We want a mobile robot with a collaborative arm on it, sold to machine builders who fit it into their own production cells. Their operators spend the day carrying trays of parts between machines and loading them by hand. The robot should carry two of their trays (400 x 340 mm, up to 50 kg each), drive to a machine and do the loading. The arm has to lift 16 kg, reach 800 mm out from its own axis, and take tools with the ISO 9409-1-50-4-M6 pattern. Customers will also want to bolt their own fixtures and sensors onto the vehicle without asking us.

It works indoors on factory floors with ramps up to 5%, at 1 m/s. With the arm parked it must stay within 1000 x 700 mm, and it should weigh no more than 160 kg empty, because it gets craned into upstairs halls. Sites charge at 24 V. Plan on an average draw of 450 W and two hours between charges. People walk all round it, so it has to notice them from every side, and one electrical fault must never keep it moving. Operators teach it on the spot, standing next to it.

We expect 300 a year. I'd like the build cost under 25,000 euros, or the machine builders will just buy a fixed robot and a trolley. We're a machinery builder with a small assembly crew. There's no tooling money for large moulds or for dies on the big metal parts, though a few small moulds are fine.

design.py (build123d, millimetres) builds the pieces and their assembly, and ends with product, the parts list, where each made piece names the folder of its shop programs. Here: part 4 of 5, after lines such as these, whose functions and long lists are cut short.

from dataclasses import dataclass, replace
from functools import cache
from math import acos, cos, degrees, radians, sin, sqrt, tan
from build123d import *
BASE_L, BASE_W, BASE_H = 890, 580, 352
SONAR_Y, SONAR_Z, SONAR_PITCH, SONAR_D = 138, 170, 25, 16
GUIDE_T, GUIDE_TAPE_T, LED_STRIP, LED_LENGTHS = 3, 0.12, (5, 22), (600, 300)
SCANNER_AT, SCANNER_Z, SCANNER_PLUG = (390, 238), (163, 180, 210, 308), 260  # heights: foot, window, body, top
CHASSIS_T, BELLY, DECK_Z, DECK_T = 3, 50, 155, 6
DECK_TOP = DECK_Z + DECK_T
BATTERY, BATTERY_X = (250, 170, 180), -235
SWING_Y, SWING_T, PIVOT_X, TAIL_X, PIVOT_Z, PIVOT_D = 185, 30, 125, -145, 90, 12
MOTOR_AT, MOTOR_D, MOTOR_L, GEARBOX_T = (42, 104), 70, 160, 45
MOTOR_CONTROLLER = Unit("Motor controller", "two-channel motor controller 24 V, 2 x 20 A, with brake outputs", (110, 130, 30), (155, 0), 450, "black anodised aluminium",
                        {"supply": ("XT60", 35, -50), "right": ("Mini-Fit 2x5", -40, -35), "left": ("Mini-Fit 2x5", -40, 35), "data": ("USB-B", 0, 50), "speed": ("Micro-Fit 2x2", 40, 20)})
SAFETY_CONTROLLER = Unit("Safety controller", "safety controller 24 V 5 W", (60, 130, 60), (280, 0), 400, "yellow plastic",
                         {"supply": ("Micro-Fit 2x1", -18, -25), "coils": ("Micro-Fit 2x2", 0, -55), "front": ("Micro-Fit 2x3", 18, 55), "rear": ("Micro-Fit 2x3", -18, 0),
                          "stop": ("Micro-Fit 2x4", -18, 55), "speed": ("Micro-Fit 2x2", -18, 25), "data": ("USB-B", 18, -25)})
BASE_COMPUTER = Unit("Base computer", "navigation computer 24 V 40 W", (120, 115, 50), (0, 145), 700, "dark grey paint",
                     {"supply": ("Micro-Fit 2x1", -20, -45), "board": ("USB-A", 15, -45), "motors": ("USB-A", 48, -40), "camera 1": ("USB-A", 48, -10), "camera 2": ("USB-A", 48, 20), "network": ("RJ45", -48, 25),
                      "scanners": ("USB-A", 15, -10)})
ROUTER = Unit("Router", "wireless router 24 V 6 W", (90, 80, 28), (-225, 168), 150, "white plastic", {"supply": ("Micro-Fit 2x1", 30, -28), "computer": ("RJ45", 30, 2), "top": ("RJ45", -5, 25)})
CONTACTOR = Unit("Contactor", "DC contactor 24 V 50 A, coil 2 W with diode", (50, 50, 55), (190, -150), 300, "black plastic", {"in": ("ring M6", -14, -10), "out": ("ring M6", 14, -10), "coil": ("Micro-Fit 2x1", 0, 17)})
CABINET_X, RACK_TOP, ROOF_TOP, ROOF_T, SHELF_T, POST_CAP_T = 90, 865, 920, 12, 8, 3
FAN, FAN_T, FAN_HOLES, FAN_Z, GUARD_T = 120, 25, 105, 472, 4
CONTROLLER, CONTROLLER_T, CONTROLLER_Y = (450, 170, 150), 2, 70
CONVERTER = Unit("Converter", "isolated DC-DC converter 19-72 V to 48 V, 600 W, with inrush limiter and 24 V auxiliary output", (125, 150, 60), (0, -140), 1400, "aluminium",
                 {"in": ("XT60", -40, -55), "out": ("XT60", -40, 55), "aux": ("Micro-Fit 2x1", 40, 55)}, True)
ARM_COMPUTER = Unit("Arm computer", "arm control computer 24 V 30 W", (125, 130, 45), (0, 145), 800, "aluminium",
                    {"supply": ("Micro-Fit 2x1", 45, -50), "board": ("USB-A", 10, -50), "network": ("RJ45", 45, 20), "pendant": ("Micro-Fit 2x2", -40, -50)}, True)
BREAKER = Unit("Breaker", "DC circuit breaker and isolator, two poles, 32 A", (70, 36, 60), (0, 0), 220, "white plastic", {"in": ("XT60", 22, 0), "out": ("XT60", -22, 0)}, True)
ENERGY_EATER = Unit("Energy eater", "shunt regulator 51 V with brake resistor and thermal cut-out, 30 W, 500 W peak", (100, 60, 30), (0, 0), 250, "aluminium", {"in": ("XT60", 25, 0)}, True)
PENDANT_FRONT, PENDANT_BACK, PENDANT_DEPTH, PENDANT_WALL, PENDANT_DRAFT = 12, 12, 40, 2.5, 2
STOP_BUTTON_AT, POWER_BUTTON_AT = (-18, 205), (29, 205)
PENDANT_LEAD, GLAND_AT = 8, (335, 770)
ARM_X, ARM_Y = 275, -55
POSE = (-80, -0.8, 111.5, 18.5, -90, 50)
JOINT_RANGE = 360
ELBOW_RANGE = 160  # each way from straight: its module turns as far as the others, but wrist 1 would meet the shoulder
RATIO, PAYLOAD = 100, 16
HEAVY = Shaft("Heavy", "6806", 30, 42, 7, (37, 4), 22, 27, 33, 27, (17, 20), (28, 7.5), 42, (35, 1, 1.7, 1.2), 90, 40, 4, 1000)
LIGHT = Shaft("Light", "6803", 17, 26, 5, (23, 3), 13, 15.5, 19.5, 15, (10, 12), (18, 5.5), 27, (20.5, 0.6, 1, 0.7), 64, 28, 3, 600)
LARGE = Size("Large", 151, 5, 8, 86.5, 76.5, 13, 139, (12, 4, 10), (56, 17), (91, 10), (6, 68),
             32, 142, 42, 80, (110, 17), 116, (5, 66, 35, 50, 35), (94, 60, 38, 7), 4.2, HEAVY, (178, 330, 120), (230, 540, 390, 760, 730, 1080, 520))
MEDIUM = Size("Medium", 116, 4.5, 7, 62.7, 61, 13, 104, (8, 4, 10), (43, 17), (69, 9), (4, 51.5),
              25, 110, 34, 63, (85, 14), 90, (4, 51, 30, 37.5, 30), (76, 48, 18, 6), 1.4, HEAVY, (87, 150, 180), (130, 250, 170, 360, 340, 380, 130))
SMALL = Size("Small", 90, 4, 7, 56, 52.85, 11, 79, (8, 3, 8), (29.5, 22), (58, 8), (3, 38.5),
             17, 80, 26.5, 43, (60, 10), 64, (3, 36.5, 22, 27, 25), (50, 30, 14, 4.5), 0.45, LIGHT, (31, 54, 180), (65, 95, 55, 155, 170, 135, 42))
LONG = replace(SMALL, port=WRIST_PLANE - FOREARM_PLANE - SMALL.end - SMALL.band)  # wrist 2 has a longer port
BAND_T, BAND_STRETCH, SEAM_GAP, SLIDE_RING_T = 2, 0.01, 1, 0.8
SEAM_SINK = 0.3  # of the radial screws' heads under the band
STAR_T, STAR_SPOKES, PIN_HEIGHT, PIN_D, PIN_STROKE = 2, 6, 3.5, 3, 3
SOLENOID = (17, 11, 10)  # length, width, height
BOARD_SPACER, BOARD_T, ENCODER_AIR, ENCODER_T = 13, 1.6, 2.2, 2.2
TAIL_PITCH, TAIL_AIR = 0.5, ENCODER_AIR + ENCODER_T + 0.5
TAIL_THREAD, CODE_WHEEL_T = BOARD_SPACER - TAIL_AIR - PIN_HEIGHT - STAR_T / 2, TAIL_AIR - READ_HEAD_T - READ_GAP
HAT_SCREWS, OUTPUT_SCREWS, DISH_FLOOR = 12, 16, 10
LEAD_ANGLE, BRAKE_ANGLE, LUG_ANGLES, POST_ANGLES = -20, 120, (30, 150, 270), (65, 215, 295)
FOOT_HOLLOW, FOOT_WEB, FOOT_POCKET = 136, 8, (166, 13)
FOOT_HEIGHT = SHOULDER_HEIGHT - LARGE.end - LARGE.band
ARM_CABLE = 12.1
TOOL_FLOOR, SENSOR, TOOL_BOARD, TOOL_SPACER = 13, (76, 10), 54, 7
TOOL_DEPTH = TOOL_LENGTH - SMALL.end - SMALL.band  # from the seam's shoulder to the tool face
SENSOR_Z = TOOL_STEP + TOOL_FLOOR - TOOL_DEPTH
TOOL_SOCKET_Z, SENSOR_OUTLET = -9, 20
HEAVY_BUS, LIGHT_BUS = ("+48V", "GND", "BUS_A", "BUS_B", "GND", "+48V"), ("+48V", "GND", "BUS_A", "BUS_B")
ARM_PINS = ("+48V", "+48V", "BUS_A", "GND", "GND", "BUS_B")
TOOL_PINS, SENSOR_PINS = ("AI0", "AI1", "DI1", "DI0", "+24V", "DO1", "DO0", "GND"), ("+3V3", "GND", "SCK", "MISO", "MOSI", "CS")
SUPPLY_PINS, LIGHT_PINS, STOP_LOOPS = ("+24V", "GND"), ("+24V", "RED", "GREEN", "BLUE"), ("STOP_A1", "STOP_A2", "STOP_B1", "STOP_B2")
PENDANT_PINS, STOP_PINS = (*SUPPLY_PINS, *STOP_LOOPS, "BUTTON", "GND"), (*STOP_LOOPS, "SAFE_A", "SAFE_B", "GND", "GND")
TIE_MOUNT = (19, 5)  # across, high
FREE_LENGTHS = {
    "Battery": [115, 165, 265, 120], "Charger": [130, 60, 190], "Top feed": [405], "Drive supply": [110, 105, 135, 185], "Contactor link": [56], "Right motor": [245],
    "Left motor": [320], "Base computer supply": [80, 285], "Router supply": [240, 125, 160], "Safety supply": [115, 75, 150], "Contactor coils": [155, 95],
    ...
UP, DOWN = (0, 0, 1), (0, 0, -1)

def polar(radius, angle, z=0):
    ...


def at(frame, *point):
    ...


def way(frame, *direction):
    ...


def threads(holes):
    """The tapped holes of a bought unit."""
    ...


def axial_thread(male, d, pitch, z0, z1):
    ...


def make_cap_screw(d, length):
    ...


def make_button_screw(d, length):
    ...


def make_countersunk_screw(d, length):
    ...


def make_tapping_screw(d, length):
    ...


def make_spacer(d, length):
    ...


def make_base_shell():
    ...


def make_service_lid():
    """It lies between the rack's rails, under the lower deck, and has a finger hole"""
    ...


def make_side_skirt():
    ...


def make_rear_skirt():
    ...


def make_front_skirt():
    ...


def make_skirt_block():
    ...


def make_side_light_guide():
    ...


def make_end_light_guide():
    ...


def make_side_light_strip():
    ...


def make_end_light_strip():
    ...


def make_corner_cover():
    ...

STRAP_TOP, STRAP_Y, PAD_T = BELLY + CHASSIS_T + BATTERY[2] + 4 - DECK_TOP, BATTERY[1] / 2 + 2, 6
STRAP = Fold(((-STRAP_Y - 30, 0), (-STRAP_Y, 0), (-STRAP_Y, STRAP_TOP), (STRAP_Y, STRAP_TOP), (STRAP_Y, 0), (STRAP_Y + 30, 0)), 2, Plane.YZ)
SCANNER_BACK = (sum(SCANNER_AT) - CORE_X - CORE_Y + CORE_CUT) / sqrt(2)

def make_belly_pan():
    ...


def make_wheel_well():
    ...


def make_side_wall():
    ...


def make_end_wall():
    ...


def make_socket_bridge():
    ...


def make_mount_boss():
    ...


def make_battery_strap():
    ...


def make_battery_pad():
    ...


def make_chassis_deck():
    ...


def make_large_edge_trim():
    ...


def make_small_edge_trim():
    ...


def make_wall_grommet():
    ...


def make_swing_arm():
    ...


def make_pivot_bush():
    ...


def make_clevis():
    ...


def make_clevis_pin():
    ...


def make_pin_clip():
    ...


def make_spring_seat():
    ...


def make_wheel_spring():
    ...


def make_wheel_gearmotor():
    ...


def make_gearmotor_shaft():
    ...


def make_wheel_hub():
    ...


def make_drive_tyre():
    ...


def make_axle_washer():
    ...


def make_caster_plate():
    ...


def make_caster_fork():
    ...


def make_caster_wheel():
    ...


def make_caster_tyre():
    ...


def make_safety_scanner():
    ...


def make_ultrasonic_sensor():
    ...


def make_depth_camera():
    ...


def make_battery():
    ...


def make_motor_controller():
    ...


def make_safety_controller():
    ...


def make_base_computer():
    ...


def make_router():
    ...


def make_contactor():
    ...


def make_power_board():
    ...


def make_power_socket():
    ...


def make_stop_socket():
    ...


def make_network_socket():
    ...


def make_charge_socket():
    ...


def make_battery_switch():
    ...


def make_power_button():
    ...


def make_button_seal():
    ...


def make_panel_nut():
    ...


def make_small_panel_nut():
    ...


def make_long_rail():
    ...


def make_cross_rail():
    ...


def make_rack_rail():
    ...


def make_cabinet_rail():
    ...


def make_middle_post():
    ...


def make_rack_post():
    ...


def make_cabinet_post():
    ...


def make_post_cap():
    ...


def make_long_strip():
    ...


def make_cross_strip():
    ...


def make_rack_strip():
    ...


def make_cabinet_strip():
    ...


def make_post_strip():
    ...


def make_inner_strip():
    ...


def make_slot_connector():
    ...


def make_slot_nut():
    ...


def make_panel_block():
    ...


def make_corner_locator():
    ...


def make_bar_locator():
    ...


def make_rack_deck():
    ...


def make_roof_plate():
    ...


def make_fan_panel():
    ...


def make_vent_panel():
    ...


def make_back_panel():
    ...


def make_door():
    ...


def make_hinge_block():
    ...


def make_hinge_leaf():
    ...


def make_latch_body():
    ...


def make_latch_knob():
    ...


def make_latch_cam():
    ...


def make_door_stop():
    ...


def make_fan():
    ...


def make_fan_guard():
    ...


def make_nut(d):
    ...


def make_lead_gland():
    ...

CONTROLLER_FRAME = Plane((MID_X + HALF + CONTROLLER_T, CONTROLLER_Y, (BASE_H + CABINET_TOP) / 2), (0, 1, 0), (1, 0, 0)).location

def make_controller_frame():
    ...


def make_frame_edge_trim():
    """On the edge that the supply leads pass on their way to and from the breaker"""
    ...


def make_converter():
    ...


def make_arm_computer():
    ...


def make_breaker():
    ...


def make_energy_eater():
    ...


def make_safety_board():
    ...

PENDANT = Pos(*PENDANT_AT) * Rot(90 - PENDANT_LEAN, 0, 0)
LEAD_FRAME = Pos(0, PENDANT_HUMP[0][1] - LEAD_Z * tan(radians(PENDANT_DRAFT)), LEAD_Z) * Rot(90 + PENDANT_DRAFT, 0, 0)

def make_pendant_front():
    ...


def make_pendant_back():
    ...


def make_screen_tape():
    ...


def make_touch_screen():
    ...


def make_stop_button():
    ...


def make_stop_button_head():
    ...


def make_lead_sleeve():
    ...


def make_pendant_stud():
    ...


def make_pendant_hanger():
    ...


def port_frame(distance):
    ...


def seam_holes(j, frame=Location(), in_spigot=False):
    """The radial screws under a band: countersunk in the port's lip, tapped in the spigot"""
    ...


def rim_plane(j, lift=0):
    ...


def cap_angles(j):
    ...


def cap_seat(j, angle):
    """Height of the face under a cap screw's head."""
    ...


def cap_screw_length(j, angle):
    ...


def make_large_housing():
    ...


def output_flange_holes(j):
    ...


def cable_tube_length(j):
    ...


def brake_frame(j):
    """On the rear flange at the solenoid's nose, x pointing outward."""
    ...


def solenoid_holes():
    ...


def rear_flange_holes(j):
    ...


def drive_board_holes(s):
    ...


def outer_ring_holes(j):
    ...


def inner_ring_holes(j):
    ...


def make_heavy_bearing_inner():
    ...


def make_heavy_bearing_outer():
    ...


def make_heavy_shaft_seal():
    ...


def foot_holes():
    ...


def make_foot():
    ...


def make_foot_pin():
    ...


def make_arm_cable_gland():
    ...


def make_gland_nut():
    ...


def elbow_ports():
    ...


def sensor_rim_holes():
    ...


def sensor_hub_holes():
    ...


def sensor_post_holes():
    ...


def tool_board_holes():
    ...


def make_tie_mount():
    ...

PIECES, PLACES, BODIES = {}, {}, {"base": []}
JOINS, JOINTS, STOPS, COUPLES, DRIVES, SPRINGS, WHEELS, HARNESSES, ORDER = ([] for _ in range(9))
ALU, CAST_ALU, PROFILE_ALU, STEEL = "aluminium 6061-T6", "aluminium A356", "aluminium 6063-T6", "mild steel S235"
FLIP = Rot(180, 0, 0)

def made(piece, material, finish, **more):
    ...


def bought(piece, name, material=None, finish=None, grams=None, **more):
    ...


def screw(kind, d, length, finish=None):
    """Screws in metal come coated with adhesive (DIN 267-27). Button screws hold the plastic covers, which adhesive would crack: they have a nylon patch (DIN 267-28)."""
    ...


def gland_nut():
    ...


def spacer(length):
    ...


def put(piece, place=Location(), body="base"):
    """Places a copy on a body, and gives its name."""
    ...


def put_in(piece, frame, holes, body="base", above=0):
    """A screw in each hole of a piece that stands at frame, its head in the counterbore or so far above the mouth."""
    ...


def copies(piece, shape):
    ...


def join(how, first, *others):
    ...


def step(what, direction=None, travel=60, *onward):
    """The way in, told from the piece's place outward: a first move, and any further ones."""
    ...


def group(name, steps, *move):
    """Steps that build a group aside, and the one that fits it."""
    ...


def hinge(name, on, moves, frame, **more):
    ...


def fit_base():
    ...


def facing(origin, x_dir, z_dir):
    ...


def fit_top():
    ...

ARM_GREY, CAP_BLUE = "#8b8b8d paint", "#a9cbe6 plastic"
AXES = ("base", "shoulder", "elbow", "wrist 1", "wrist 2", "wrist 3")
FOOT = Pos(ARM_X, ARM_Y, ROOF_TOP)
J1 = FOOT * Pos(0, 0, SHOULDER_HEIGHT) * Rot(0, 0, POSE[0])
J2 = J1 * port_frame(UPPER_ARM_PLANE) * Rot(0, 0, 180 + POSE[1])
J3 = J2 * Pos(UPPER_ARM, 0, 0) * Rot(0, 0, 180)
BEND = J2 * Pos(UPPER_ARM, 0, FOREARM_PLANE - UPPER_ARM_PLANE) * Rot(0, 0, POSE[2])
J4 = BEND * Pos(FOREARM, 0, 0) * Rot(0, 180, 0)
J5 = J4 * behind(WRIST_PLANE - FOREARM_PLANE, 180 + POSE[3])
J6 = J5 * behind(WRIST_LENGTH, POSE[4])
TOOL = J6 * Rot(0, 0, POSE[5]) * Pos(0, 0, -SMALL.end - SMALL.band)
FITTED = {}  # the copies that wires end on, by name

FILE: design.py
def fit_joint(axis, j, frame, seam, case, output, parent):
    """One joint module: its housing is on the body case, its output flange on the body output, in the port at seam. Gives the steps that build it."""
    s, n, rotor_body, pin_body = j.shaft, j.name, f"{axis} rotor", f"{axis} brake pin"
    out, up, down = seam * Pos(0, 0, j.end + j.band), way(frame), way(frame, *DOWN)
    level = lambda z: frame * Pos(0, 0, z)
    gear, rollers = f"strain wave reducer, hat type, size {j.gear}, {RATIO}:1", f"crossed roller bearing {j.teeth_d + 3} x {j.gear_d}, sealed"
    motor = f"frameless servo motor {j.motor[0]} x {j.motor[2]}, 48 V, {j.motor_torque} N m"
    solenoid, balls = "brake solenoid 48 V 2 W with spring-loaded locking pin", f"ball bearing {s.bearing}-2RS, {s.seat} x {s.race} x {s.width}"
    thread, _, outer_length, _, inner_length = j.gear_screws

    case_copy = put(made("Long housing" if j is LONG else f"{n} housing", CAST_ALU, ARM_GREY), frame, case)
    seal = put(bought(f"{s.name} shaft seal", f"radial shaft seal {s.seat} x {s.seal[0]} x {s.seal[1]}", "rubber NBR", "black rubber"), level(j.gear_seat), case)
    outers = [put(bought(f"{s.name} bearing outer", balls, "bearing steel 100Cr6", "steel"), level(z), case) for z in (j.floor - s.width, j.rear)]
    inners = [put(bought(f"{s.name} bearing inner", balls, "bearing steel 100Cr6", "steel"), level(z), rotor_body) for z in (j.floor - s.width, j.rear)]
    stator = put(bought(f"{n} motor stator", motor, "copper", "copper", j.grams[5]), frame, case)
    rotor = put(bought(f"{n} motor rotor", motor, STEEL, "steel", j.grams[6]), frame, rotor_body)
    shaft = put(made(f"{n} rotor shaft", "alloy steel 42CrMo4", "steel", threads=[axial_thread(True, s.tail, TAIL_PITCH, j.tail_end, j.star + STAR_T)]), frame, rotor_body)
    preload = put(bought(f"{s.name} preload washer", f"wave spring washer for a {s.race} mm bearing seat, free height 1.5", "spring steel", "blackened steel"), level(j.rear + s.width), case)
    rear = put(made(f"{n} rear flange", ALU, "aluminium"), level(j.rear), case)
    rear_screws = put_in(screw("Cap screw", s.screw, 12 if s is HEAVY else 10), level(j.rear), rear_flange_holes(j)[:3], case)
    flex = put(bought(f"{n} flexspline", gear, "alloy steel 42CrMo4", "steel", j.grams[0]), frame, case)
    spline = put(bought(f"{n} circular spline", gear, "ductile iron", "steel", j.grams[1]), out, output)
    wave = put(bought(f"{n} wave generator", gear, "bearing steel 100Cr6", "steel", j.grams[2]), frame, rotor_body)
    outer = put(bought(f"{n} output bearing outer", rollers, "bearing steel 100Cr6", "steel", j.grams[3]), frame, case)
    inner = put(bought(f"{n} output bearing inner", rollers, "bearing steel 100Cr6", "steel", j.grams[4], threads=threads(inner_ring_holes(j))), out, output)
    gear_screws = put_in(screw("Cap screw", thread, outer_length), frame, outer_ring_holes(j), case)
    flange = put(made(f"{n} output flange", "aluminium 7075-T6", "aluminium"), seam, output)
    tube = put(made(f"{n} cable tube", ALU, "aluminium"), seam * Pos(0, 0, 2), output)
    lip = put(bought(f"{s.name} V-ring", f"V-ring seal V-{s.tube[1]}A, free width {s.v_ring[1]}", "rubber NBR", "black rubber"), seam * Pos(0, 0, DISH_FLOOR), output)
    flange_screws = put_in(screw("Cap screw", thread, inner_length), seam, output_flange_holes(j), output)
    star = put(made(f"{s.name} brake star", "spring steel", "steel"), level(j.star), f"{axis} brake star")
    washer = put(bought(f"{s.name} brake washer", f"disc spring washer {s.clutch[0]} x {s.tail + 0.2} x {s.clutch[1]}, free height {s.clutch[2]}", "spring steel", "blackened steel"), level(j.star + STAR_T), rotor_body)
    nut = put(made(f"{s.name} brake nut", "stainless steel 303", "steel", threads=[axial_thread(False, s.tail, TAIL_PITCH, 0, TAIL_THREAD - s.clutch[3])]), level(j.star + STAR_T + s.clutch[3]), rotor_body)  # set, then locked with compound
    fast_ring = put(bought(f"{s.name} motor encoder ring", f"reflective encoder ring, {s.star - 1} across, {s.lines} lines", "stainless steel 304", "steel"), level(j.tail_end), rotor_body)
    slow_ring = put(bought(f"{s.name} output encoder ring", f"absolute magnetic encoder ring, two poles on its face, bore {s.tube[1]}", STEEL, "blackened steel"), level(j.board - ENCODER_AIR), output)
    brake = level(j.deck) * brake_frame(j)
    coil = put(bought("Brake solenoid", solenoid, STEEL, "zinc steel", 14), brake, case)
    pin = put(bought("Brake pin", solenoid, "bearing steel 100Cr6", "steel", 2), brake * Pos(0, 0, PIN_HEIGHT) * port_frame(0), pin_body)
    coil_screws = put_in(screw("Cap screw", 2.5, 6), brake, solenoid_holes(), case)
    posts = put_in(spacer(BOARD_SPACER), level(j.rear), rear_flange_holes(j)[3:6], case)
    board = put(made(f"{s.name} drive board", "FR4", "green"), level(j.board), case)
    board_screws = put_in(screw("Button screw", 3, 6), level(j.board), drive_board_holes(s), case)

    join("press", case_copy, seal, outers[0])
    join("press", shaft, *inners)
    join("glue", case_copy, stator)
    join("press", tube, lip)
    join("glue", shaft, rotor, wave)  # retaining compound
    join("glue", nut, fast_ring)
    join("glue", tube, flange, slow_ring)  # cured in a jig that holds the tube true within 0.05
    hinge(axis, parent, output if parent == case else case, frame, range=[-ELBOW_RANGE - POSE[2], ELBOW_RANGE - POSE[2]] if j is MEDIUM else [-JOINT_RANGE, JOINT_RANGE])
    hinge(rotor_body, case, rotor_body, frame)
    hinge(f"{axis} slip clutch", rotor_body, f"{axis} brake star", level(j.star + STAR_T / 2), holds_by=[washer, star])
    JOINTS.append({"name": f"{axis} brake", "type": "slide", "on": case, "moves": pin_body, "at": at(brake, 0, 0, PIN_HEIGHT), "axis": way(brake, -1, 0, 0), "range": [0, PIN_STROKE],
                   "holds_by": [coil, pin]})  # drawn back by the coil; without current its spring sets it between the spokes
    STOPS.extend({"joint": f"{axis} brake", "at": end, "between": [pin, coil]} for end in (0, PIN_STROKE))
    COUPLES.append({"follows": rotor_body, "drive": axis, "ratio": RATIO + 1 if parent == case else -RATIO - 1, "between": [wave, spline if parent == case else flex], "unit": True})
    DRIVES.append({"joint": axis, "by": [stator, rotor], "rated": j.ratings[0], "peak": j.ratings[1], "speed": j.ratings[2], "brake": True})
    FITTED[axis] = {"size": j, "frame": frame, "stator": stator, "coil": coil, "board": board, "last": board_screws[-1], "housing": case_copy}
    # An anvil backs the front bearing's inner ring through the seal's empty seat while the shaft is pressed in; the seal follows over the shaft's nose
    # The oval wave generator goes last into the gear, through the flexspline's open end
    return [step(case_copy), step([outers[0], inners[0]], up, 130), step(stator, up, 130),
            *group(f"{axis} rotor", [step(shaft), step(rotor, up, 80), step([outers[1], inners[1]], up, 70)], up, 180), step(preload, up, 70), step(rear, up, 70), step(rear_screws, up),
            step(seal, down), step(flex, down), step([outer, inner], down), step(gear_screws, down, 70), step(spline, down), step(wave, down),
            *group(f"{axis} output", [step(flange), step(tube, up, 20), step(lip, up, cable_tube_length(j))], down, 160), step(flange_screws, down),
            step(star, up), step(washer, up), step(nut, up), step(fast_ring, up), step(slow_ring, up), step([coil, pin], way(brake, 1, 0, 3)), step(coil_screws, up), step(posts, up), step(board, up), step(board_screws, up)]

def fit_arm():
    closing = []

    def seam(j, frame, body, steps, turning=False):
        """Closes a seam: the slide ring if it turns, what goes into or onto it, the radial screws, and later the band."""
        if turning:
            slide = put(made(f"{j.name} slide ring", "acetal (POM)", "white plastic"), frame * Pos(0, 0, j.band - SEAM_GAP), body)
            ORDER.append(step(slide, steps[-1]["from"], 30))
        ORDER.extend(steps)
        holes = seam_holes(j)
        screws = put_in(screw("Countersunk screw", *j.seam[1:]), frame, holes, body, -SEAM_SINK)
        ORDER.extend(step(copy, way(frame, *-Vector(h.along)), 15) for copy, h in zip(screws, holes))
        closing.append({"put": [put(made(f"{j.name} band", "rubber NBR", "black rubber"), frame, body)], "in_place": "opened"})  # a closed ring, parked on the housing and drawn into its groove
        return screws[-1]

    def module(axis, j, frame, seam_frame, case, output, parent):
        steps = fit_joint(axis, j, frame, seam_frame, case, output, parent)
        seal = put(made(f"{j.name} gasket", "rubber NBR", "black rubber"), frame * rim_plane(j).location, case)
        lid = put(made(f"{j.name} cap", "PC-ABS", CAP_BLUE), frame, case)
        screws = [put(screw("Button screw", 3, cap_screw_length(j, a)), frame * Pos(*polar(j.cap_screws[1], a, cap_seat(j, a))), case) for a in cap_angles(j)]
        closing.extend([step(seal, way(frame)), step(lid, way(frame), 70), step(screws, way(frame))])
        return steps

    # Foot
    foot = put(made("Foot", ALU, "aluminium"), FOOT)
    web = FOOT * Pos(0, 0, FOOT_HEIGHT - 10)
    gland = put(bought("Arm cable gland", "cable gland M20 x 1.5, long thread", "brass C360", "nickel", 40, threads=[axial_thread(True, 20, 1.5, 0, -13)]), web * Pos(0, 0, -FOOT_WEB) * FLIP)
    nut = put(gland_nut(), web)
    pins = [put(bought("Foot pin", "ISO2338 8x16"), FOOT * Pos(*h.at[:2], -8)) for h in foot_holes()[4:]]
    join("press", FITTED["roof"], *pins)
    ORDER.extend([step(pins, UP), *group("foot", [step(foot), step(gland, DOWN, 90), step(nut, UP)], UP), step(put_in(screw("Cap screw", 8, 30, "zinc steel"), FOOT, foot_holes()[:4]), UP, 110)])

    # Base, shoulder and elbow
    seams = [FOOT * Pos(0, 0, FOOT_HEIGHT), J1 * port_frame(LARGE.port), BEND * elbow_ports()[0], J5 * port_frame(LONG.port), J6 * port_frame(SMALL.port), TOOL]
    links = ["base", "shoulder link", "upper arm", "forearm", "wrist link 1", "wrist link 2", "tool end"]
    built = [module(axis, j, frame, seams[k], *((links[k + 1], links[k]) if k < 2 else (links[k], links[k + 1])), links[k])
             for k, (axis, j, frame) in enumerate(zip(AXES, (LARGE, LARGE, MEDIUM, SMALL, LONG, SMALL), (J1, J2, J3, J4, J5, J6)))]
    into = lambda k, frame: group(f"{AXES[k]} joint", built[k], way(frame), 40)
    onto = lambda k, frame: group(f"{AXES[k]} joint", built[k], way(frame, *DOWN), 40)
    seam(LARGE, seams[0], "base", into(0, seams[0]), True)
    seam(LARGE, seams[1], "shoulder link", into(1, seams[1]), True)
    root, tip = J2 * port_frame(LARGE.port), J3 * port_frame(MEDIUM.port)
    seam(LARGE, root, "upper arm", [step(put(made("Upper arm tube", ALU, "aluminium"), root, "upper arm"), way(root), 40)])
    seam(MEDIUM, tip, "upper arm", onto(2, tip))
    FITTED["elbow tie"] = tie("Medium output flange-1", at(seams[2], 0, 21, 0), way(seams[2], 1, 0, 0), 3.2, way(seams[2], *DOWN), body="forearm")
    seam(MEDIUM, seams[2], "forearm", [step(put(made("Elbow bend", CAST_ALU, ARM_GREY), BEND, "forearm"), way(BEND, *DOWN), 40)], True)

    # Forearm and wrists
    root, tip = BEND * elbow_ports()[1], J4 * port_frame(SMALL.port)
    seam(MEDIUM, root, "forearm", [step(put(made("Forearm tube", ALU, "aluminium"), root, "forearm"), way(root), 40)])
    seam(SMALL, tip, "forearm", onto(3, tip))
    seam(SMALL, seams[3], "wrist link 1", onto(4, seams[3]), True)
    seam(SMALL, seams[4], "wrist link 2", onto(5, seams[4]), True)

    # Tool end: the flange hangs on the force sensor alone
    body, up, floor = "tool end", way(TOOL), TOOL * Pos(0, 0, SENSOR_Z)
    deck = floor * Pos(0, 0, SENSOR[1] + TOOL_SPACER)
    sensor = put(bought("Force sensor", "six-axis force and torque sensor element, 400 N, 40 N m", "aluminium 7075-T6", "aluminium", 95, threads=threads(sensor_post_holes())), floor, body)
    socket = put(bought("Tool socket", "M8 panel socket, 8 pins, with leads", "brass C360", "nickel", 6, threads=[axial_thread(True, 8, 0.5, 0, -6)]), TOOL * Pos(0, 0, TOOL_SOCKET_Z) * port_frame(SMALL.d / 2 - 1), body)
    steps = [step(put(made("Tool housing", ALU, "aluminium"), TOOL, body)), step(sensor, up), step(put_in(screw("Cap screw", 3, 16), floor, sensor_rim_holes(), body), up),
             step(put(made("Tool flange", "aluminium 7075-T6", "aluminium"), TOOL * Pos(0, 0, -TOOL_DEPTH), body), way(TOOL, *DOWN)),
             step(put_in(screw("Cap screw", 5, 12), floor, sensor_hub_holes(), body), up), step(socket, way(TOOL, 1, 0, 0), 20), step(put_in(spacer(TOOL_SPACER), floor, sensor_post_holes(), body), up),
             step(put(made("Tool board", "FR4", "green"), deck, body), up), step(put_in(screw("Button screw", 3, 6), deck, tool_board_holes(), body), up)]
    FITTED["tool built"] = steps[-1]["put"][-1]
    FITTED["arm built"] = seam(SMALL, TOOL, body, group("tool end", steps, way(TOOL, *DOWN), 40), True)
    wire_arm()
    ORDER.extend(closing)


# ======== Wiring, but for the pendant's lead
# Supplies
#   24 V, 35 A   battery, through its switch to the power board, which fuses charger (15 A), top (30 A), wheel drives (30 A) and electronics (5 A)
#   48 V, 12.5 A converter, fed by "Top supply" through the breaker; two soft-starting MOSFETs in series on the safety board pass it through a 15 A fuse to "Arm cable",
#                and open when a short in the thinner wrist wires pulls the rail down. The energy eater burns what the joints give back as they brake or lower a load
#   24 V, 3 A    the converter's auxiliary output, fused: safety board, arm computer, pendant and fan
# 12, 24, 5 and 3.3 V are made on the boards that use them. The tool gets 24 V at 1 A
#   No mains comes aboard, and neither pole is tied to the frame
# Loads
#   wheel motors with brakes and encoders: motor controller, 2 x 20 A, by "Right motor" and "Left motor"
#   joint motors (18 A peak; wrists 5 A) and brakes: the joint's drive board, by "... motor" and "... brake"; both encoders sit on that board
#   force sensor and tool socket: tool board. Scanners: safety controller, which passes their scans and the stop state to the base computer by "Scanner link"
#   Cameras: base computer. Lights, range sensors, button: power board. Fan: safety board
# Stop
#   The button's two contacts and both scanners go to the safety controller, which lets the drives stop and then drops the wheels' two contactors and the arm's two MOSFETs;
#   the brakes close without current

COLOURS = ("white", "blue", "yellow", "green", "brown", "grey", "orange", "violet", "pink")


def colour(net, k):
    return "black" if net == "GND" else "red" if net[0] == "+" else COLOURS[k % len(COLOURS)]


def on_board(board, number, **more):
    return {"board": board, "ref": f"J{number}", **more}


def on_piece(copy, by, frame, **more):
    """An end at the frame's origin, leaving along its z, its pins along x."""
    return {"on": copy, "by": by, "at": at(frame), "out": way(frame), "row": way(frame, 1, 0, 0), **more}


def on_unit(u, key, number=1, out=None):
    plug, x, y = u.sockets[key]
    end = on_piece(f"{u.name}-{number}", plug, PLACES[u.name][number - 1] * Pos(x, y, u.size[2] + 4), keyed="labelled, and by its length")
    return {**end, "out": out, "row": end["out"]} if out else end


def tie(host, place, along, d, normal=UP, way_in=None, body="base"):
    """A mount stuck on the host, and the tie that holds a bundle of diameter d on it."""
    frame = facing(place, along, normal)
    mount = put(bought("Tie mount", "self-adhesive cable tie mount 19 x 19", "PA6", "white plastic"), frame, body)
    join("glue", host, mount)
    ORDER.append(step(mount, *way_in or ((normal, 15) if place[2] > BASE_H else (UP, 292 - place[2], (-place[0], -place[1], 0)))))
    return {"tie": mount, "at": at(frame, 0, 0, TIE_MOUNT[1] + d / 2 + 0.1), "along": way(frame, 1, 0, 0)}


def deck_tie(x, y, d, along=(1, 0, 0)):
    return tie("Chassis deck-1", (x, y, DECK_TOP), along, d)


def under_deck_tie(x, y, d):
    """Stuck on through the deck's opening over the motors."""
    return tie("Chassis deck-1", (x, y, DECK_Z), (0, -1, 0), d, DOWN, (DOWN, 3, (-x / 2, 0, 0), (0, 0, 200)))


def wires(first, second, nets, size, amps, thin=None):
    """Pin to pin. With thin, only the supply takes the full size and current."""
    light = lambda net: thin and net[0] != "+" and net != "GND"
    return [[net, f"{first}.{k}", f"{second}.{k}", f"{thin if light(net) else size} {colour(net, k)}", 0.05 if light(net) else amps] for k, net in enumerate(nets, 1)]


def cable(kind, d, nets=(), amps=0.5, first="a", second="b"):
    return {"kind": kind, "d": d, "from": first, "to": second, **({"cores": [[net, str(k), str(k), colour(net, k), amps] for k, net in enumerate(nets, 1)]} if nets else {"amps": amps})}


def harness(name, ends, runs, conductors, holds=None, after=None, **dress):
    """Laid at this point of the order. A run names its ends and holds, with the points that it is led by."""
    lengths = iter(FREE_LENGTHS.get(name, ()))
    spelt = lambda run: [word for item in run[:-1] for word in ((item, next(lengths, 0)) if isinstance(item, str) else (list(item),))] + run[-1:]
    HARNESSES.append({"name": name, "after": after or ORDER[-1]["put"][-1], "ends": ends, "holds": holds or {}, "runs": [{"via": spelt(run), **dress} for run in runs],
                      "wires": [c for c in conductors if isinstance(c, list)], "cables": [c for c in conductors if isinstance(c, dict)]})


def lead(name, first, second, conductors, *via, **more):
    """A harness of one run, from the end a to the end b, by points and holds."""
    holds = {f"t{k}": item for k, item in enumerate(via) if isinstance(item, dict)}
    harness(name, {"a": first, "b": second}, [["a", *(f"t{k}" if isinstance(item, dict) else item for k, item in enumerate(via)), "b"]], conductors, holds, **more)


def pair(net, amps, size="AWG12 silicone"):
    """Between two XT60 plugs, whose first pin is the minus."""
    return [["GND", "a.1", "b.1", f"{size} black", amps], [net, "a.2", "b.2", f"{size} red", amps]]


def on_bridge(k, by, above, **more):
    piece = ("Power socket", "Stop socket", "Network socket")[k]
    return on_piece(f"{piece}-1", by, PLACES[piece][0] * (Pos(0, 0, 8) if above else Pos(0, 0, -18) * FLIP), **more)


USB, NETWORK = [cable("USB cable", 3.5)], [cable("Cat6 slim patch cable", 4, amps=0.05)]


def wire_base():
    board, heavy = lambda number: on_board("Power board-1", number, keyed="labelled, and by its length"), "AWG12 silicone"
    rear_of = lambda piece, by, depth, k=0, **more: on_piece(f"{piece}-{k + 1}", by, PLACES[piece][k] * Pos(0, 0, -depth) * FLIP, **more)
    threaded = lambda number: {**board(number), "fitted_in_place": True}
    supply = lambda amps: wires("a", "b", SUPPLY_PINS, "AWG20", amps)

    # Battery current
    harness("Battery", {"pack": on_piece("Battery-1", "SB50", PLACES["Battery"][0] * Pos(94, 0, BATTERY[2] + 8) * Rot(0, 0, 90)), "switch": rear_of("Battery switch", "ferrule", 24, pitch=9), "board": board(1)},
            [["pack", (-128, 0, 312), (-95, 0, 308), "y"], ["y", (-62, -70, 255), "board"], ["y", (-10, 0, 235), (45, 5, 190), (70, 10, 150), "t1", (100, 110, 115), "switch"]],
            [["GND", "pack.1", "board.1", f"{heavy} black", 30], ["PACK", "pack.2", "switch.1", f"{heavy} red", 30], ["VBAT", "switch.2", "board.2", f"{heavy} red", 30]], {"y": {"at": [-72, 0, 285], "along": [1, 0, -1]}, "t1": under_deck_tie(95, 58, 9.2)})
    lead("Charger", rear_of("Charge socket", "solder", 18, pitch=8), board(2), pair("CHARGE", 12, "AWG14 silicone"), (-112, 122, 108), under_deck_tie(-97, 58, 7.3), under_deck_tie(-97, 0, 7.3), (-70, -42, 158), (-45, -80, 218))
    lead("Top feed", board(3), on_bridge(0, "XT60", False), pair("TOP", 27), (0, -105, 235), (90, -75, 285), (200, -10, 285), (258, 22, 268))
    harness("Drive supply", {"board": board(4), "in": on_unit(CONTACTOR, "in", 1, [-1, 0, 0]), "out": on_unit(CONTACTOR, "out", 2, [0, 1, 0]), "drive": on_unit(MOTOR_CONTROLLER, "supply")},
            [["board", (25, -112, 222), (60, -98, 232), "y"], ["y", (130, -150, 225), "in"], ["y", (165, -65, 242), "drive"], ["drive", (205, -62, 242), (285, -82, 240), "out"]],
            [["GND", "board.1", "drive.1", f"{heavy} black", 21], ["DRIVE", "board.2", "in.1", f"{heavy} red", 21], ["SWITCHED", "out.1", "drive.2", f"{heavy} red", 21]], {"y": {"at": [95, -98, 232], "along": [1, 0, 0]}})
    lead("Contactor link", on_unit(CONTACTOR, "out", 1, [1, 0.35, 0]), on_unit(CONTACTOR, "in", 2, [-1, -0.35, 0]), [["LINK", "a.1", "b.1", f"{heavy} red", 21]])
    cores = [(net, " 1 mm2", 5.2) for net in ("MOTOR_A", "MOTOR_A", "MOTOR_B", "MOTOR_B")] + [(net, "", 0.4) for net in ("BRAKE_A", "BRAKE_B", "+5V", "GND", "COUNT_A", "COUNT_B")]
    motor_cable = {**cable("10x0.25 screened robot cable", 7), "cores": [[net, str(k), str(k), colour(net, k) + size, amps] for k, (net, size, amps) in enumerate(cores, 1)]}
    for k, (side, points) in enumerate((("right", ((42, 15, 215), (78, -10, 266))), ("left", ((-38, -14, 200), (30, 8, 275), (90, 27, 262))))):
        outlet = PLACES["Wheel gearmotor"][k] * Pos(MOTOR_AT[0], MOTOR_AT[1] + MOTOR_D / 2 - 3, 20 - SWING_T / 2 - GEARBOX_T - MOTOR_L) * Rot(-90, 0, 0)
        lead(f"{side.title()} motor", on_piece(f"Wheel gearmotor-{k + 1}", "lead", outlet), on_unit(MOTOR_CONTROLLER, side), [motor_cable], *points)

    # Electronics
    lead("Base computer supply", board(5), on_unit(BASE_COMPUTER, "supply"), supply(1.7), (75, -100, 203), deck_tie(94, -76, 3.2, (0, 1, 0)), (76, -20, 175), (72, 60, 200), (10, 80, 245))
    lead("Router supply", board(6), on_unit(ROUTER, "supply"), supply(0.3), (50, -110, 205), (20, -84, 185), (-80, -80, 175), deck_tie(-97, -40, 3.2, (0, 1, 0)), deck_tie(-97, 80, 3.2, (0, 1, 0)), (-130, 125, 195), (-178, 138, 222))
    lead("Safety supply", board(7), on_unit(SAFETY_CONTROLLER, "supply"), supply(0.9), (80, -140, 203), deck_tie(135, -95, 3.2), deck_tie(205, -85, 3.2), (234, -55, 200), (245, -30, 250))
    harness("Contactor coils", {"a": on_unit(SAFETY_CONTROLLER, "coils"), "k1": on_unit(CONTACTOR, "coil"), "k2": on_unit(CONTACTOR, "coil", 2)}, [["a", (262, -72, 258), (205, -120, 252), "k1"], ["a", (285, -82, 260), "k2"]],
            [[net, f"a.{2 * k + pin - 2}", f"k{k}.{pin}", f"AWG22 {colour(net, k)}", 0.1] for k in (1, 2) for pin, net in ((1, f"COIL{k}"), (2, "GND"))])
    lead("Wheel speed", on_unit(MOTOR_CONTROLLER, "speed"), on_unit(SAFETY_CONTROLLER, "speed"), wires("a", "b", ("RIGHT_A", "RIGHT_B", "LEFT_A", "LEFT_B"), "AWG24", 0.05), (205, 24, 240), (245, 28, 254), cover="twisted")
    lead("Base stop", on_unit(SAFETY_CONTROLLER, "stop"), on_bridge(1, "lead", False), wires("a", "b", STOP_PINS, "AWG24", 0.1), (268, 70, 272))
    lead("Board link", on_unit(BASE_COMPUTER, "board"), board(15), USB, (18, 80, 305), (35, -30, 318), (60, -150, 285))
    lead("Motor link", on_unit(BASE_COMPUTER, "motors"), on_unit(MOTOR_CONTROLLER, "data"), USB, (65, 97, 292), (135, 60, 280))
    lead("Scanner link", on_unit(BASE_COMPUTER, "scanners"), on_unit(SAFETY_CONTROLLER, "data"), USB, (35, 112, 280), (80, 30, 225),
         tie("Motor controller-1", (160, 8, DECK_TOP + MOTOR_CONTROLLER.size[2]), (1, 0, 0), 3.5), (230, -5, 245), (275, -20, 282))
    lead("Base network", on_unit(BASE_COMPUTER, "network"), on_unit(ROUTER, "computer"), NETWORK, (-75, 170, 278), (-170, 170, 262))
    lead("Network feed", on_unit(ROUTER, "top"), on_bridge(2, "RJ45", False), NETWORK, (-210, 198, 262), (-120, 200, 245), tie("Base computer-1", (0, 190, DECK_TOP + BASE_COMPUTER.size[2]), (1, 0, 0), 4), (160, 180, 222), (262, 138, 238))
    for k, y in enumerate((100, 125)):
        lead(f"Camera {k + 1}", rear_of("Depth camera", "USB-C", 0, k), on_unit(BASE_COMPUTER, f"camera {k + 1}"), USB, (336 + 10 * k, 8, 135 + 15 * k), (335 + 14 * k, 45, 182), (320 + 8 * k, y - 10, 175),
             deck_tie(240, y, 3.5, (-1, 0, 0)), deck_tie(170, y + 10, 3.5, (-1, 0, 0)), (112, y + 32, 225), (80, y + 37, 290))
    scanner = [cable("6x0.25 screened cable", 5.6, (*SUPPLY_PINS, "OSSD_A", "OSSD_B", "SCAN_A", "SCAN_B"), 0.25)]
    plug = lambda k: on_piece(f"Safety scanner-{k + 1}", "M12 8", PLACES["Safety scanner"][k] * Pos(-SCANNER_BACK, 0, SCANNER_PLUG) * Rot(0, -90, 0))
    lead("Front scanner", plug(0), on_unit(SAFETY_CONTROLLER, "front"), scanner, (303, 135, 266), (299, 85, 280))
    lead("Rear scanner", plug(1), on_unit(SAFETY_CONTROLLER, "rear"), scanner, tie("Battery strap-1", (BATTERY_X, -65, DECK_TOP + STRAP_TOP + STRAP.t), (1, 0.4, 0), 5.6), (-60, -45, 232), (50, -52, 205),
         tie("Motor controller-1", (150, -20, DECK_TOP + MOTOR_CONTROLLER.size[2]), (1, 0.6, 0), 5.6), (195, -8, 235), (228, -14, 272))

    # Lights and small sensors, through the walls
    light = lambda piece, k, x: on_piece(f"{piece} light strip-{k + 1}", "lead", PLACES[f"{piece} light strip"][k] * Pos(x, -LED_STRIP[0] / 2 - 1, 0) * FLIP)
    lamp, z = wires("a", "b", LIGHT_PINS, "AWG22", 0.2), SONAR_Z + 4
    lead("Right light", light("Side", 0, -100), threaded(9), lamp, (-100, -220, z), (-85, -208, z + 4), (-30, -196, 198))
    lead("Left light", light("Side", 1, -100), threaded(10), lamp, (100, 220, z), deck_tie(100, 170, 3.7, (0, -1, 0)), deck_tie(92, 88, 3.7, (0, -1, 0)), (84, 0, 172), (86, -130, 185), (40, -172, 200), cover="ties")
    from_rear, from_front = lambda y, d=2.6: [deck_tie(x, y, d) for x in (-305, -160)], lambda y, d=2.6: [deck_tie(x, y, d, (-1, 0, 0)) for x in (295, 150)]
    sonar = lambda k: (rear_of("Ultrasonic sensor", "lead", 11, k - 1), threaded(11 + k), wires("a", "b", ("+5V", f"PING{k}", f"ECHO{k}", "GND"), "AWG26", 0.02))
    lead("Left range sensor", *sonar(1), (-372, SONAR_Y, z), (-364, 110, z), (-364.5, -70, z + 10), (-345, -112, z + 8), *from_rear(-126), (-80, -160, 192), cover="ties")
    lead("Rear light", light("End", 0, 100), threaded(8), lamp, (-370, -100, z), (-352, -108, z), (-335, -138, z), *from_rear(-147, 3.7), (-95, -145, 195), (-42, -175, 205))
    lead("Right range sensor", *sonar(2), (-370, -SONAR_Y, z), (-340, -162, z), *from_rear(-168), (-82, -180, 192))
    lead("Front light", light("End", 1, -100), threaded(11), lamp, (370, -100, z), (345, -115, z), (333, -165, z), *from_front(-186, 3.7), (90, -180, 192), (45, -180, 205))
    lead("Base button", rear_of("Power button", "lead", 16), threaded(14), wires("a", "b", ("BUTTON", "GND"), "AWG26", 0.01), (370, -SONAR_Y, z), (350, -160, z), (328, -195, z), *from_front(-207), (90, -205, 178), (60, -192, 194))


def wire_cabinet():
    board, on = lambda number: on_board("Safety board-1", number, keyed="labelled, and by its length"), lambda *point: at(CONTROLLER_FRAME, *point)
    lead("Top supply", on_bridge(0, "XT60", True), on_unit(BREAKER, "in"), pair("TOP", 27), (283, 15, 385), (275, -70, 415), (250, -135, 520))
    lead("Converter supply", on_unit(BREAKER, "out"), on_unit(CONVERTER, "in"), pair("FED", 27), (262, -128, 612), (305, -90, 570), (308, -15, 470), (270, 28, 438))
    harness("Arm supply", {"a": on_unit(CONVERTER, "out"), "b": board(1), "eater": on_unit(ENERGY_EATER, "in")},
            [["a", on(-48, -62, 110), on(-57, -37, 75), "b"], ["a", on(-48, -100, 135), on(-85, -130, 164), on(-150, -160, 135), "eater"]],
            pair("SUPPLY", 12.5, "AWG14 silicone") + wires("a", "eater", ("GND", "SUPPLY"), "AWG18 silicone", 6))
    lead("Auxiliary supply", on_unit(CONVERTER, "aux"), board(3), wires("a", "b", ("AUX", "GND"), "AWG20", 2.5), on(40, -64, 95), on(40, -42, 60))
    lead("Arm computer supply", board(4), on_unit(ARM_COMPUTER, "supply"), wires("a", "b", SUPPLY_PINS, "AWG20", 1.3), on(45, 44, 55), on(45, 72, 82))
    lead("Controller link", board(8), on_unit(ARM_COMPUTER, "board"), USB, on(16, 36, 90), on(13, 65, 122))
    lead("Top stop", on_bridge(1, "M12 8", True), board(7), [cable("8x0.25 cable", 6, STOP_PINS, 0.1)], (278, 82, 500), (225, 86, 585))
    inside = CONTROLLER_Y + CONTROLLER[1] / 2 - CONTROLLER_T
    lead("Top network", on_bridge(2, "RJ45", True), on_unit(ARM_COMPUTER, "network"), NETWORK, *(tie("Controller frame-1", (266, inside, z), UP, 4, (0, -1, 0)) for z in (460, 650)), (250, 122, 775))
    lead("Fan", on_piece("Fan-1", "lead", PLACES["Fan"][0] * Pos(-35, FAN / 2, -FAN_T + 5) * Rot(-90, 0, 0), pitch=4), board(5), wires("a", "b", SUPPLY_PINS, "AWG24", 0.13),
         (225, -180, 552), (200, -60, 520), tie("Controller frame-1", (250, CONTROLLER_Y - CONTROLLER[1] / 2, 515), (1, 0, 0), 2.5, (0, -1, 0)), (292, -12, 520), (250, 45, 570), (180, 57, 590))


def wire_pendant():
    inside = lambda x, y, z: at(PENDANT, x, y, z)
    back_of = lambda place, depth: PENDANT * Pos(*place, PENDANT_FRONT - depth) * FLIP
    video, shut = ("VIDEO_A", "VIDEO_B", "TOUCH_A", "TOUCH_B"), {"after": "@pendant back"}
    ends = {"board": on_board("Safety board-1", 6, keyed="labelled, and by its length"), "computer": on_unit(ARM_COMPUTER, "pendant"),
            "a": {"by": "strip", "at": [270, 40, 715], "along": [-1, 0, 0]}, "b": {"by": "strip", "at": at(PENDANT * LEAD_FRAME, 0, 0, -40), "along": way(PENDANT * LEAD_FRAME, *DOWN), "body": "pendant"},
            "screen": on_piece("Touch screen-1", "JST PH 6", PENDANT * Pos(57, 110, -9) * Rot(90, 0, 0), fitted_in_place=True, **shut),
            "stop": on_piece("Stop button-1", "solder", back_of(STOP_BUTTON_AT, 30), pitch=4, **shut), "button": on_piece("Power button-2", "solder", back_of(POWER_BUTTON_AT, 16), pitch=4, **shut)}
    near = [f"board.{k}" for k in range(1, 9)] + [f"computer.{k}" for k in range(1, 5)]
    far = ["screen.1", "screen.2", "stop.1", "stop.2", "stop.3", "stop.4", "button.1", "button.2", "screen.3", "screen.4", "screen.5", "screen.6"]
    tails = [[net, f"{strip}.{k}", pin, f"AWG24 {colour(net, k)}", 0.42] for strip, pins in (("a", near), ("b", far)) for k, (net, pin) in enumerate(zip(PENDANT_PINS + video, pins), 1)]
    loop = [(230, -275, 600), (202, -275, 558), (148, -275, 543), (90, -275, 561), (54, -275, 604), (40, -275, 660), (46, -275, 715), (64, -272, 772), (76, -258, 830), (88, -245, 892),
            (107, -241, 933), (138, -238, 957), (174, -235, 966), (225, -232, 955), (300, -226, 940), (375, -240, 900), (395, -262, 830), (365, -268, 778)]
    holds = {"gland": {"by": "Lead gland-1", "at": at(PLACES["Lead gland"][0], 0, 0, 9), "along": [0, 1, 0]}, "sleeve": {"by": "Lead sleeve-1", "at": at(PENDANT * LEAD_FRAME, 0, 0, 30), "along": way(PENDANT * LEAD_FRAME)}}
    harness("Pendant lead", ends, [["b", "sleeve", *loop, "gland", (335, -100, 755), (325, 10, 725), "a"], ["a", (200, 48, 680), "board"], ["a", "computer"], ["b", inside(45, 80, -14), "screen"],
                                   ["b", inside(-12, 170, -30), "stop"], ["b", inside(18, 175, -24), "button"]], [cable("12x0.25 screened cable, twisted pairs", PENDANT_LEAD, PENDANT_PINS + video, 0.42), *tails], holds)


def wire_arm():
    joints = [FITTED[axis] for axis in AXES]
    plug = lambda joint, number, **more: on_board(joint["board"], number, keyed="by its length", **more)

    def through_tube(joint):
        j = joint["size"]
        over = (-9, 0, j.board + 6) if j.shaft is HEAVY else (-9, 0, j.board + 20)
        return [at(joint["frame"], *p) for p in (over, (0, 0, j.board - 6), (0, 0, 0), (0, 0, -j.end - j.band))]

    def through_port(joint, turning):
        j = joint["size"]
        beside = (j.lug + 4 + j.port) / 2 if turning else j.port + 2
        return [at(joint["frame"], *p) for p in [(30, 0, j.board + 18)] * (j.shaft is LIGHT) + [(beside, 0, j.board - 8), (beside, 0, 14) if turning else (j.port + 50, 0, 5)]]

    for axis, joint in zip(AXES, joints):
        j, frame, heavy = joint["size"], joint["frame"], joint["size"].shaft is HEAVY
        around = lambda radius, angle, z: at(frame, *polar(radius, angle, z))
        winding = frame * Rot(0, 0, LEAD_ANGLE) * Pos(0, 0, j.stack + j.motor[2] + j.motor[3] / 2) * port_frame(j.motor[0] / 2 - 2) * Rot(0, 0, 90)
        lead(f"{axis.title()} motor", on_piece(joint["stator"], "lead", winding), plug(joint, 3, after=joint["last"]), wires("a", "b", "UVW", "AWG18 silicone" if heavy else "AWG22 PTFE", {LARGE: 9.6, MEDIUM: 7}.get(j, 2.7)),
             around(j.lug + 8.5, LEAD_ANGLE, j.deck), *[around(31, LEAD_ANGLE - 8, j.board + 17)] * (not heavy), after=joint["stator"])
        coil = frame * brake_frame(j) * Pos(0, 0, j.deck + SOLENOID[2] / 2) * port_frame(SOLENOID[0]) * Rot(0, 0, 90)
        lead(f"{axis.title()} brake", on_piece(joint["coil"], "lead", coil), plug(joint, 4), wires("a", "b", ("+48V", "BRAKE"), "AWG26 PTFE", 0.05),
             around(j.shaft.board / 2 + 4, BRAKE_ANGLE, j.board), around(j.shaft.board / 2 - 2, BRAKE_ANGLE + 10, j.board + 14))

    # Power and the serial pair, from board to board; the loose wires twist inside the cable tubes. The pair is twisted on its own, but laid plain here
    stout, fine = "AWG18 PTFE flex", "AWG22 PTFE flex"
    thick, thin = wires("a", "b", HEAVY_BUS, stout, 6.3, fine), wires("a", "b", HEAVY_BUS, "AWG20 PTFE flex", 4.6, fine)
    base, shoulder, elbow, *wrists = joints
    threaded = lambda joint: plug(joint, 1, fitted_in_place=True)
    lead("Shoulder bus", plug(base, 2), threaded(shoulder), thick, *through_port(base, True), *through_tube(shoulder)[::-1])
    lead("Upper arm bus", plug(shoulder, 2), plug(elbow, 2), thick, *through_port(shoulder, False), *through_port(elbow, False)[::-1], cover="braid")
    face = PLACES["Medium output flange"][0]
    lead("Forearm bus", threaded(elbow), plug(wrists[0], 2, after=FITTED["arm built"]), thin, *through_tube(elbow), *(at(face, *p) for p in ((-5, 0, -35), (-28, 10, -42), (-32, 19, -18))), FITTED["elbow tie"],
         at(face, 60, 10, -35), *through_port(wrists[0], False)[::-1], after=FITTED["elbow tie"]["tie"], cover="ties")
    for name, first, second in zip(("Wrist 1 bus", "Wrist 2 bus"), wrists, wrists[1:]):
        lead(name, threaded(first), plug(second, 2), thin, *through_tube(first), *through_port(second, True)[::-1])
    built, top = FITTED["tool built"], SENSOR_Z + SENSOR[1] + TOOL_SPACER + BOARD_T
    lead("Tool bus", threaded(wrists[2]), on_board("Tool board-1", 1, after=built), wires("a", "b", LIGHT_BUS, "AWG26 PTFE flex", 0.7), *through_tube(wrists[2]), at(TOOL, 0, -4, top + 3.5))
    lead("Tool socket", on_piece("Tool socket-1", "lead", PLACES["Tool socket"][0] * Pos(0, 0, -6) * FLIP * Rot(0, 0, 90), pitch=0.8), on_board("Tool board-1", 2, fitted_in_place=True), wires("a", "b", TOOL_PINS, "AWG28 PTFE", 0.6), after=built)
    lead("Force sensor", on_piece("Force sensor-1", "lead", PLACES["Force sensor"][0] * Pos(SENSOR_OUTLET, 0, SENSOR[1] + 2) * Rot(0, -90, 0) * Rot(0, 0, 90)), on_board("Tool board-1", 3), wires("a", "b", SENSOR_PINS, "AWG30 PTFE", 0.05), after=built)

    # From the controller through the roof into the foot, where the jacket ends
    gland, pins = PLACES["Arm cable gland"][0], (1, 6, 3, 2, 5, 4)
    jacket = {**cable("6x0.34 screened cable", ARM_CABLE), "cores": [[net, str(k), str(pin), colour(net, pin) + " 0.82 mm2" * (net[0] != "B"), 0.05 if net[0] == "B" else 6.3] for k, (net, pin) in enumerate(zip(ARM_PINS, pins), 1)]}
    harness("Arm cable", {"a": on_board("Safety board-1", 2), "b": {"by": "strip", "at": at(gland, 0, 0, -16), "along": list(UP)}, "joint": threaded(base)},
            [["a", (235, 20, 662), (315, 15, 685), (335, -35, 760), (290, -55, 850), (ARM_X, ARM_Y, ROOF_TOP), "gland", "b"], ["b", *through_tube(base)[-2::-1], "joint"]],
            [jacket, *wires("b", "joint", HEAVY_BUS, stout, 6.3, fine)], {"gland": {"by": "Arm cable gland-1", "at": at(gland, 0, 0, 12), "along": list(UP)}})


if __name__ == "__main__":
    fit_base()
    fit_top()
    fit_arm()
    assembly = Compound(children=[
        *copies("Belly pan", make_belly_pan()),  # Belly pan
        *copies("Wheel well", make_wheel_well()),  # Wheel well
        *copies("Chassis deck", make_chassis_deck()),  # Chassis deck
        *copies("Side wall", make_side_wall()),  # Side wall
        *copies("End wall", make_end_wall()),  # End wall
        *copies("Socket bridge", make_socket_bridge()),  # Socket bridge
        *copies("Mount boss", make_mount_boss()),  # Mount boss
        *copies("Large edge trim", make_large_edge_trim()),  # Large edge trim
        *copies("Small edge trim", make_small_edge_trim()),  # Small edge trim
        *copies("Wall grommet", make_wall_grommet()),  # Wall grommet
        *copies("Battery switch", make_battery_switch()),  # Battery switch
        *copies("Panel nut", make_panel_nut()),  # Panel nut
        *copies("Charge socket", make_charge_socket()),  # Charge socket
        *copies("Power socket", make_power_socket()),  # Power socket
        *copies("Stop socket", make_stop_socket()),  # Stop socket
        *copies("Network socket", make_network_socket()),  # Network socket
        *copies("Depth camera", make_depth_camera()),  # Depth camera
        *copies("Button screw M3x8, nylon patch", make_button_screw(3, 8)),  # Button screw M3x8, nylon patch
        *copies("Swing arm", make_swing_arm()),  # Swing arm
        *copies("Pivot bush", make_pivot_bush()),  # Pivot bush
        *copies("Wheel gearmotor", make_wheel_gearmotor()),  # Wheel gearmotor
        *copies("Gearmotor shaft", make_gearmotor_shaft()),  # Gearmotor shaft
        *copies("Wheel hub", make_wheel_hub()),  # Wheel hub
        *copies("Drive tyre", make_drive_tyre()),  # Drive tyre
        *copies("Spring seat", make_spring_seat()),  # Spring seat
        *copies("Wheel spring", make_wheel_spring()),  # Wheel spring
        *copies("Cap screw M6x30, thread lock", make_cap_screw(6, 30)),  # Cap screw M6x30, thread lock
        *copies("Clevis pin", make_clevis_pin()),  # Clevis pin
        *copies("Clevis", make_clevis()),  # Clevis
        *copies("Pin clip", make_pin_clip()),  # Pin clip
        *copies("Axle washer", make_axle_washer()),  # Axle washer
        *copies("Button screw M6x16, nylon patch", make_button_screw(6, 16)),  # Button screw M6x16, nylon patch
        *copies("Cap screw M6x18, thread lock", make_cap_screw(6, 18)),  # Cap screw M6x18, thread lock
        *copies("Caster plate", make_caster_plate()),  # Caster plate
        *copies("Caster fork", make_caster_fork()),  # Caster fork
        *copies("Caster wheel", make_caster_wheel()),  # Caster wheel
        *copies("Caster tyre", make_caster_tyre()),  # Caster tyre
        *copies("Cap screw M6x10, thread lock", make_cap_screw(6, 10)),  # Cap screw M6x10, thread lock
        *copies("Battery", make_battery()),  # Battery
        *copies("Battery strap", make_battery_strap()),  # Battery strap
        *copies("Battery pad", make_battery_pad()),  # Battery pad
        *copies("Button screw M5x8, nylon patch", make_button_screw(5, 8)),  # Button screw M5x8, nylon patch
        *copies("Motor controller", make_motor_controller()),  # Motor controller
        *copies("Cap screw M4x10, thread lock", make_cap_screw(4, 10)),  # Cap screw M4x10, thread lock
        *copies("Safety controller", make_safety_controller()),  # Safety controller
        *copies("Base computer", make_base_computer()),  # Base computer
        *copies("Router", make_router()),  # Router
        *copies("Contactor", make_contactor()),  # Contactor
        *copies("Spacer M3x7", make_spacer(3, 7)),  # Spacer M3x7
        *copies("Power board", make_power_board()),  # Power board
        *copies("Button screw M3x6, nylon patch", make_button_screw(3, 6)),  # Button screw M3x6, nylon patch
        *copies("Safety scanner", make_safety_scanner()),  # Safety scanner
        *copies("Button screw M5x12, nylon patch", make_button_screw(5, 12)),  # Button screw M5x12, nylon patch
        *copies("Corner cover", make_corner_cover()),  # Corner cover
        *copies("Tapping screw ST3.5x16", make_tapping_screw(3.5, 16)),  # Tapping screw ST3.5x16
        *copies("Side skirt", make_side_skirt()),  # Side skirt
        *copies("Skirt block", make_skirt_block()),  # Skirt block
        *copies("Side light strip", make_side_light_strip()),  # Side light strip
        *copies("Side light guide", make_side_light_guide()),  # Side light guide
        *copies("Button screw M5x22, nylon patch", make_button_screw(5, 22)),  # Button screw M5x22, nylon patch
        *copies("Rear skirt", make_rear_skirt()),  # Rear skirt
        *copies("Ultrasonic sensor", make_ultrasonic_sensor()),  # Ultrasonic sensor
        *copies("End light strip", make_end_light_strip()),  # End light strip
        *copies("End light guide", make_end_light_guide()),  # End light guide
        *copies("Front skirt", make_front_skirt()),  # Front skirt
        *copies("Button seal", make_button_seal()),  # Button seal
        *copies("Power button", make_power_button()),  # Power button
        *copies("Small panel nut", make_small_panel_nut()),  # Small panel nut
        *copies("Tie mount", make_tie_mount()),  # Tie mount
        *copies("Base shell", make_base_shell()),  # Base shell
        *copies("Service lid", make_service_lid()),  # Service lid

        *copies("Rack post", make_rack_post()),  # Rack post
        *copies("Cabinet post", make_cabinet_post()),  # Cabinet post
        *copies("Middle post", make_middle_post()),  # Middle post
        *copies("Long rail", make_long_rail()),  # Long rail
        *copies("Slot nut", make_slot_nut()),  # Slot nut
        *copies("Slot connector", make_slot_connector()),  # Slot connector
        *copies("Long strip", make_long_strip()),  # Long strip
        *copies("Cross rail", make_cross_rail()),  # Cross rail
        *copies("Panel block", make_panel_block()),  # Panel block
        *copies("Cap screw M8x45, thread lock", make_cap_screw(8, 45)),  # Cap screw M8x45, thread lock
        *copies("Cap screw M8x30, thread lock", make_cap_screw(8, 30)),  # Cap screw M8x30, thread lock
        *copies("Cross strip", make_cross_strip()),  # Cross strip
        *copies("Hinge block", make_hinge_block()),  # Hinge block
        *copies("Hinge leaf", make_hinge_leaf()),  # Hinge leaf
        *copies("Back panel", make_back_panel()),  # Back panel
        *copies("Rack deck", make_rack_deck()),  # Rack deck
        *copies("Corner locator", make_corner_locator()),  # Corner locator
        *copies("Button screw M5x18, nylon patch", make_button_screw(5, 18)),  # Button screw M5x18, nylon patch
        *copies("Countersunk screw M5x16, thread lock", make_countersunk_screw(5, 16)),  # Countersunk screw M5x16, thread lock
        *copies("Bar locator", make_bar_locator()),  # Bar locator
        *copies("Button screw M5x30, nylon patch", make_button_screw(5, 30)),  # Button screw M5x30, nylon patch
        *copies("Rack rail", make_rack_rail()),  # Rack rail
        *copies("Rack strip", make_rack_strip()),  # Rack strip
        *copies("Cabinet rail", make_cabinet_rail()),  # Cabinet rail
        *copies("Cabinet strip", make_cabinet_strip()),  # Cabinet strip
        *copies("Post cap", make_post_cap()),  # Post cap
        *copies("Post strip", make_post_strip()),  # Post strip
        *copies("Inner strip", make_inner_strip()),  # Inner strip
        *copies("Controller frame", make_controller_frame()),  # Controller frame
        *copies("Breaker", make_breaker()),  # Breaker
        *copies("Cap screw M4x8, thread lock", make_cap_screw(4, 8)),  # Cap screw M4x8, thread lock
        *copies("Energy eater", make_energy_eater()),  # Energy eater
        *copies("Converter", make_converter()),  # Converter
        *copies("Arm computer", make_arm_computer()),  # Arm computer
        *copies("Nut M3", make_nut(3)),  # Nut M3
        *copies("Safety board", make_safety_board()),  # Safety board
        *copies("Frame edge trim", make_frame_edge_trim()),  # Frame edge trim
        *copies("Fan panel", make_fan_panel()),  # Fan panel
        *copies("Fan guard", make_fan_guard()),  # Fan guard
        *copies("Button screw M4x40, nylon patch", make_button_screw(4, 40)),  # Button screw M4x40, nylon patch
        *copies("Fan", make_fan()),  # Fan
        *copies("Nut M4", make_nut(4)),  # Nut M4
        *copies("Lead gland", make_lead_gland()),  # Lead gland
        *copies("Gland nut", make_gland_nut()),  # Gland nut
        *copies("Pendant hanger", make_pendant_hanger()),  # Pendant hanger
        *copies("Button screw M4x8, nylon patch", make_button_screw(4, 8)),  # Button screw M4x8, nylon patch
        *copies("Vent panel", make_vent_panel()),  # Vent panel
        *copies("Button screw M4x10, nylon patch", make_button_screw(4, 10)),  # Button screw M4x10, nylon patch
        *copies("Door", make_door()),  # Door
        *copies("Button screw M4x6, nylon patch", make_button_screw(4, 6)),  # Button screw M4x6, nylon patch
        *copies("Latch body", make_latch_body()),  # Latch body
        *copies("Latch knob", make_latch_knob()),  # Latch knob
        *copies("Latch cam", make_latch_cam()),  # Latch cam
        *copies("Door stop", make_door_stop()),  # Door stop
        *copies("Roof plate", make_roof_plate()),  # Roof plate
        *copies("Pendant front", make_pendant_front()),  # Pendant front
        *copies("Pendant back", make_pendant_back()),  # Pendant back
        *copies("Touch screen", make_touch_screen()),  # Touch screen
        *copies("Stop button", make_stop_button()),  # Stop button
        *copies("Stop button head", make_stop_button_head()),  # Stop button head
        *copies("Lead sleeve", make_lead_sleeve()),  # Lead sleeve
        *copies("Pendant stud", make_pendant_stud()),  # Pendant stud
        *copies("Tapping screw ST2.9x19", make_tapping_screw(2.9, 19)),  # Tapping screw ST2.9x19
        *copies("Screen tape", make_screen_tape()),  # Screen tape
        *copies("Foot", make_foot()),  # Foot
        *copies("Arm cable gland", make_arm_cable_gland()),  # Arm cable gland
        *copies("Foot pin", make_foot_pin()),  # Foot pin
        *copies("Large housing", make_large_housing()),  # Large housing
        *copies("Heavy shaft seal", make_heavy_shaft_seal()),  # Heavy shaft seal
        *copies("Heavy bearing outer", make_heavy_bearing_outer()),  # Heavy bearing outer
        *copies("Heavy bearing inner", make_heavy_bearing_inner()),  # Heavy bearing inner
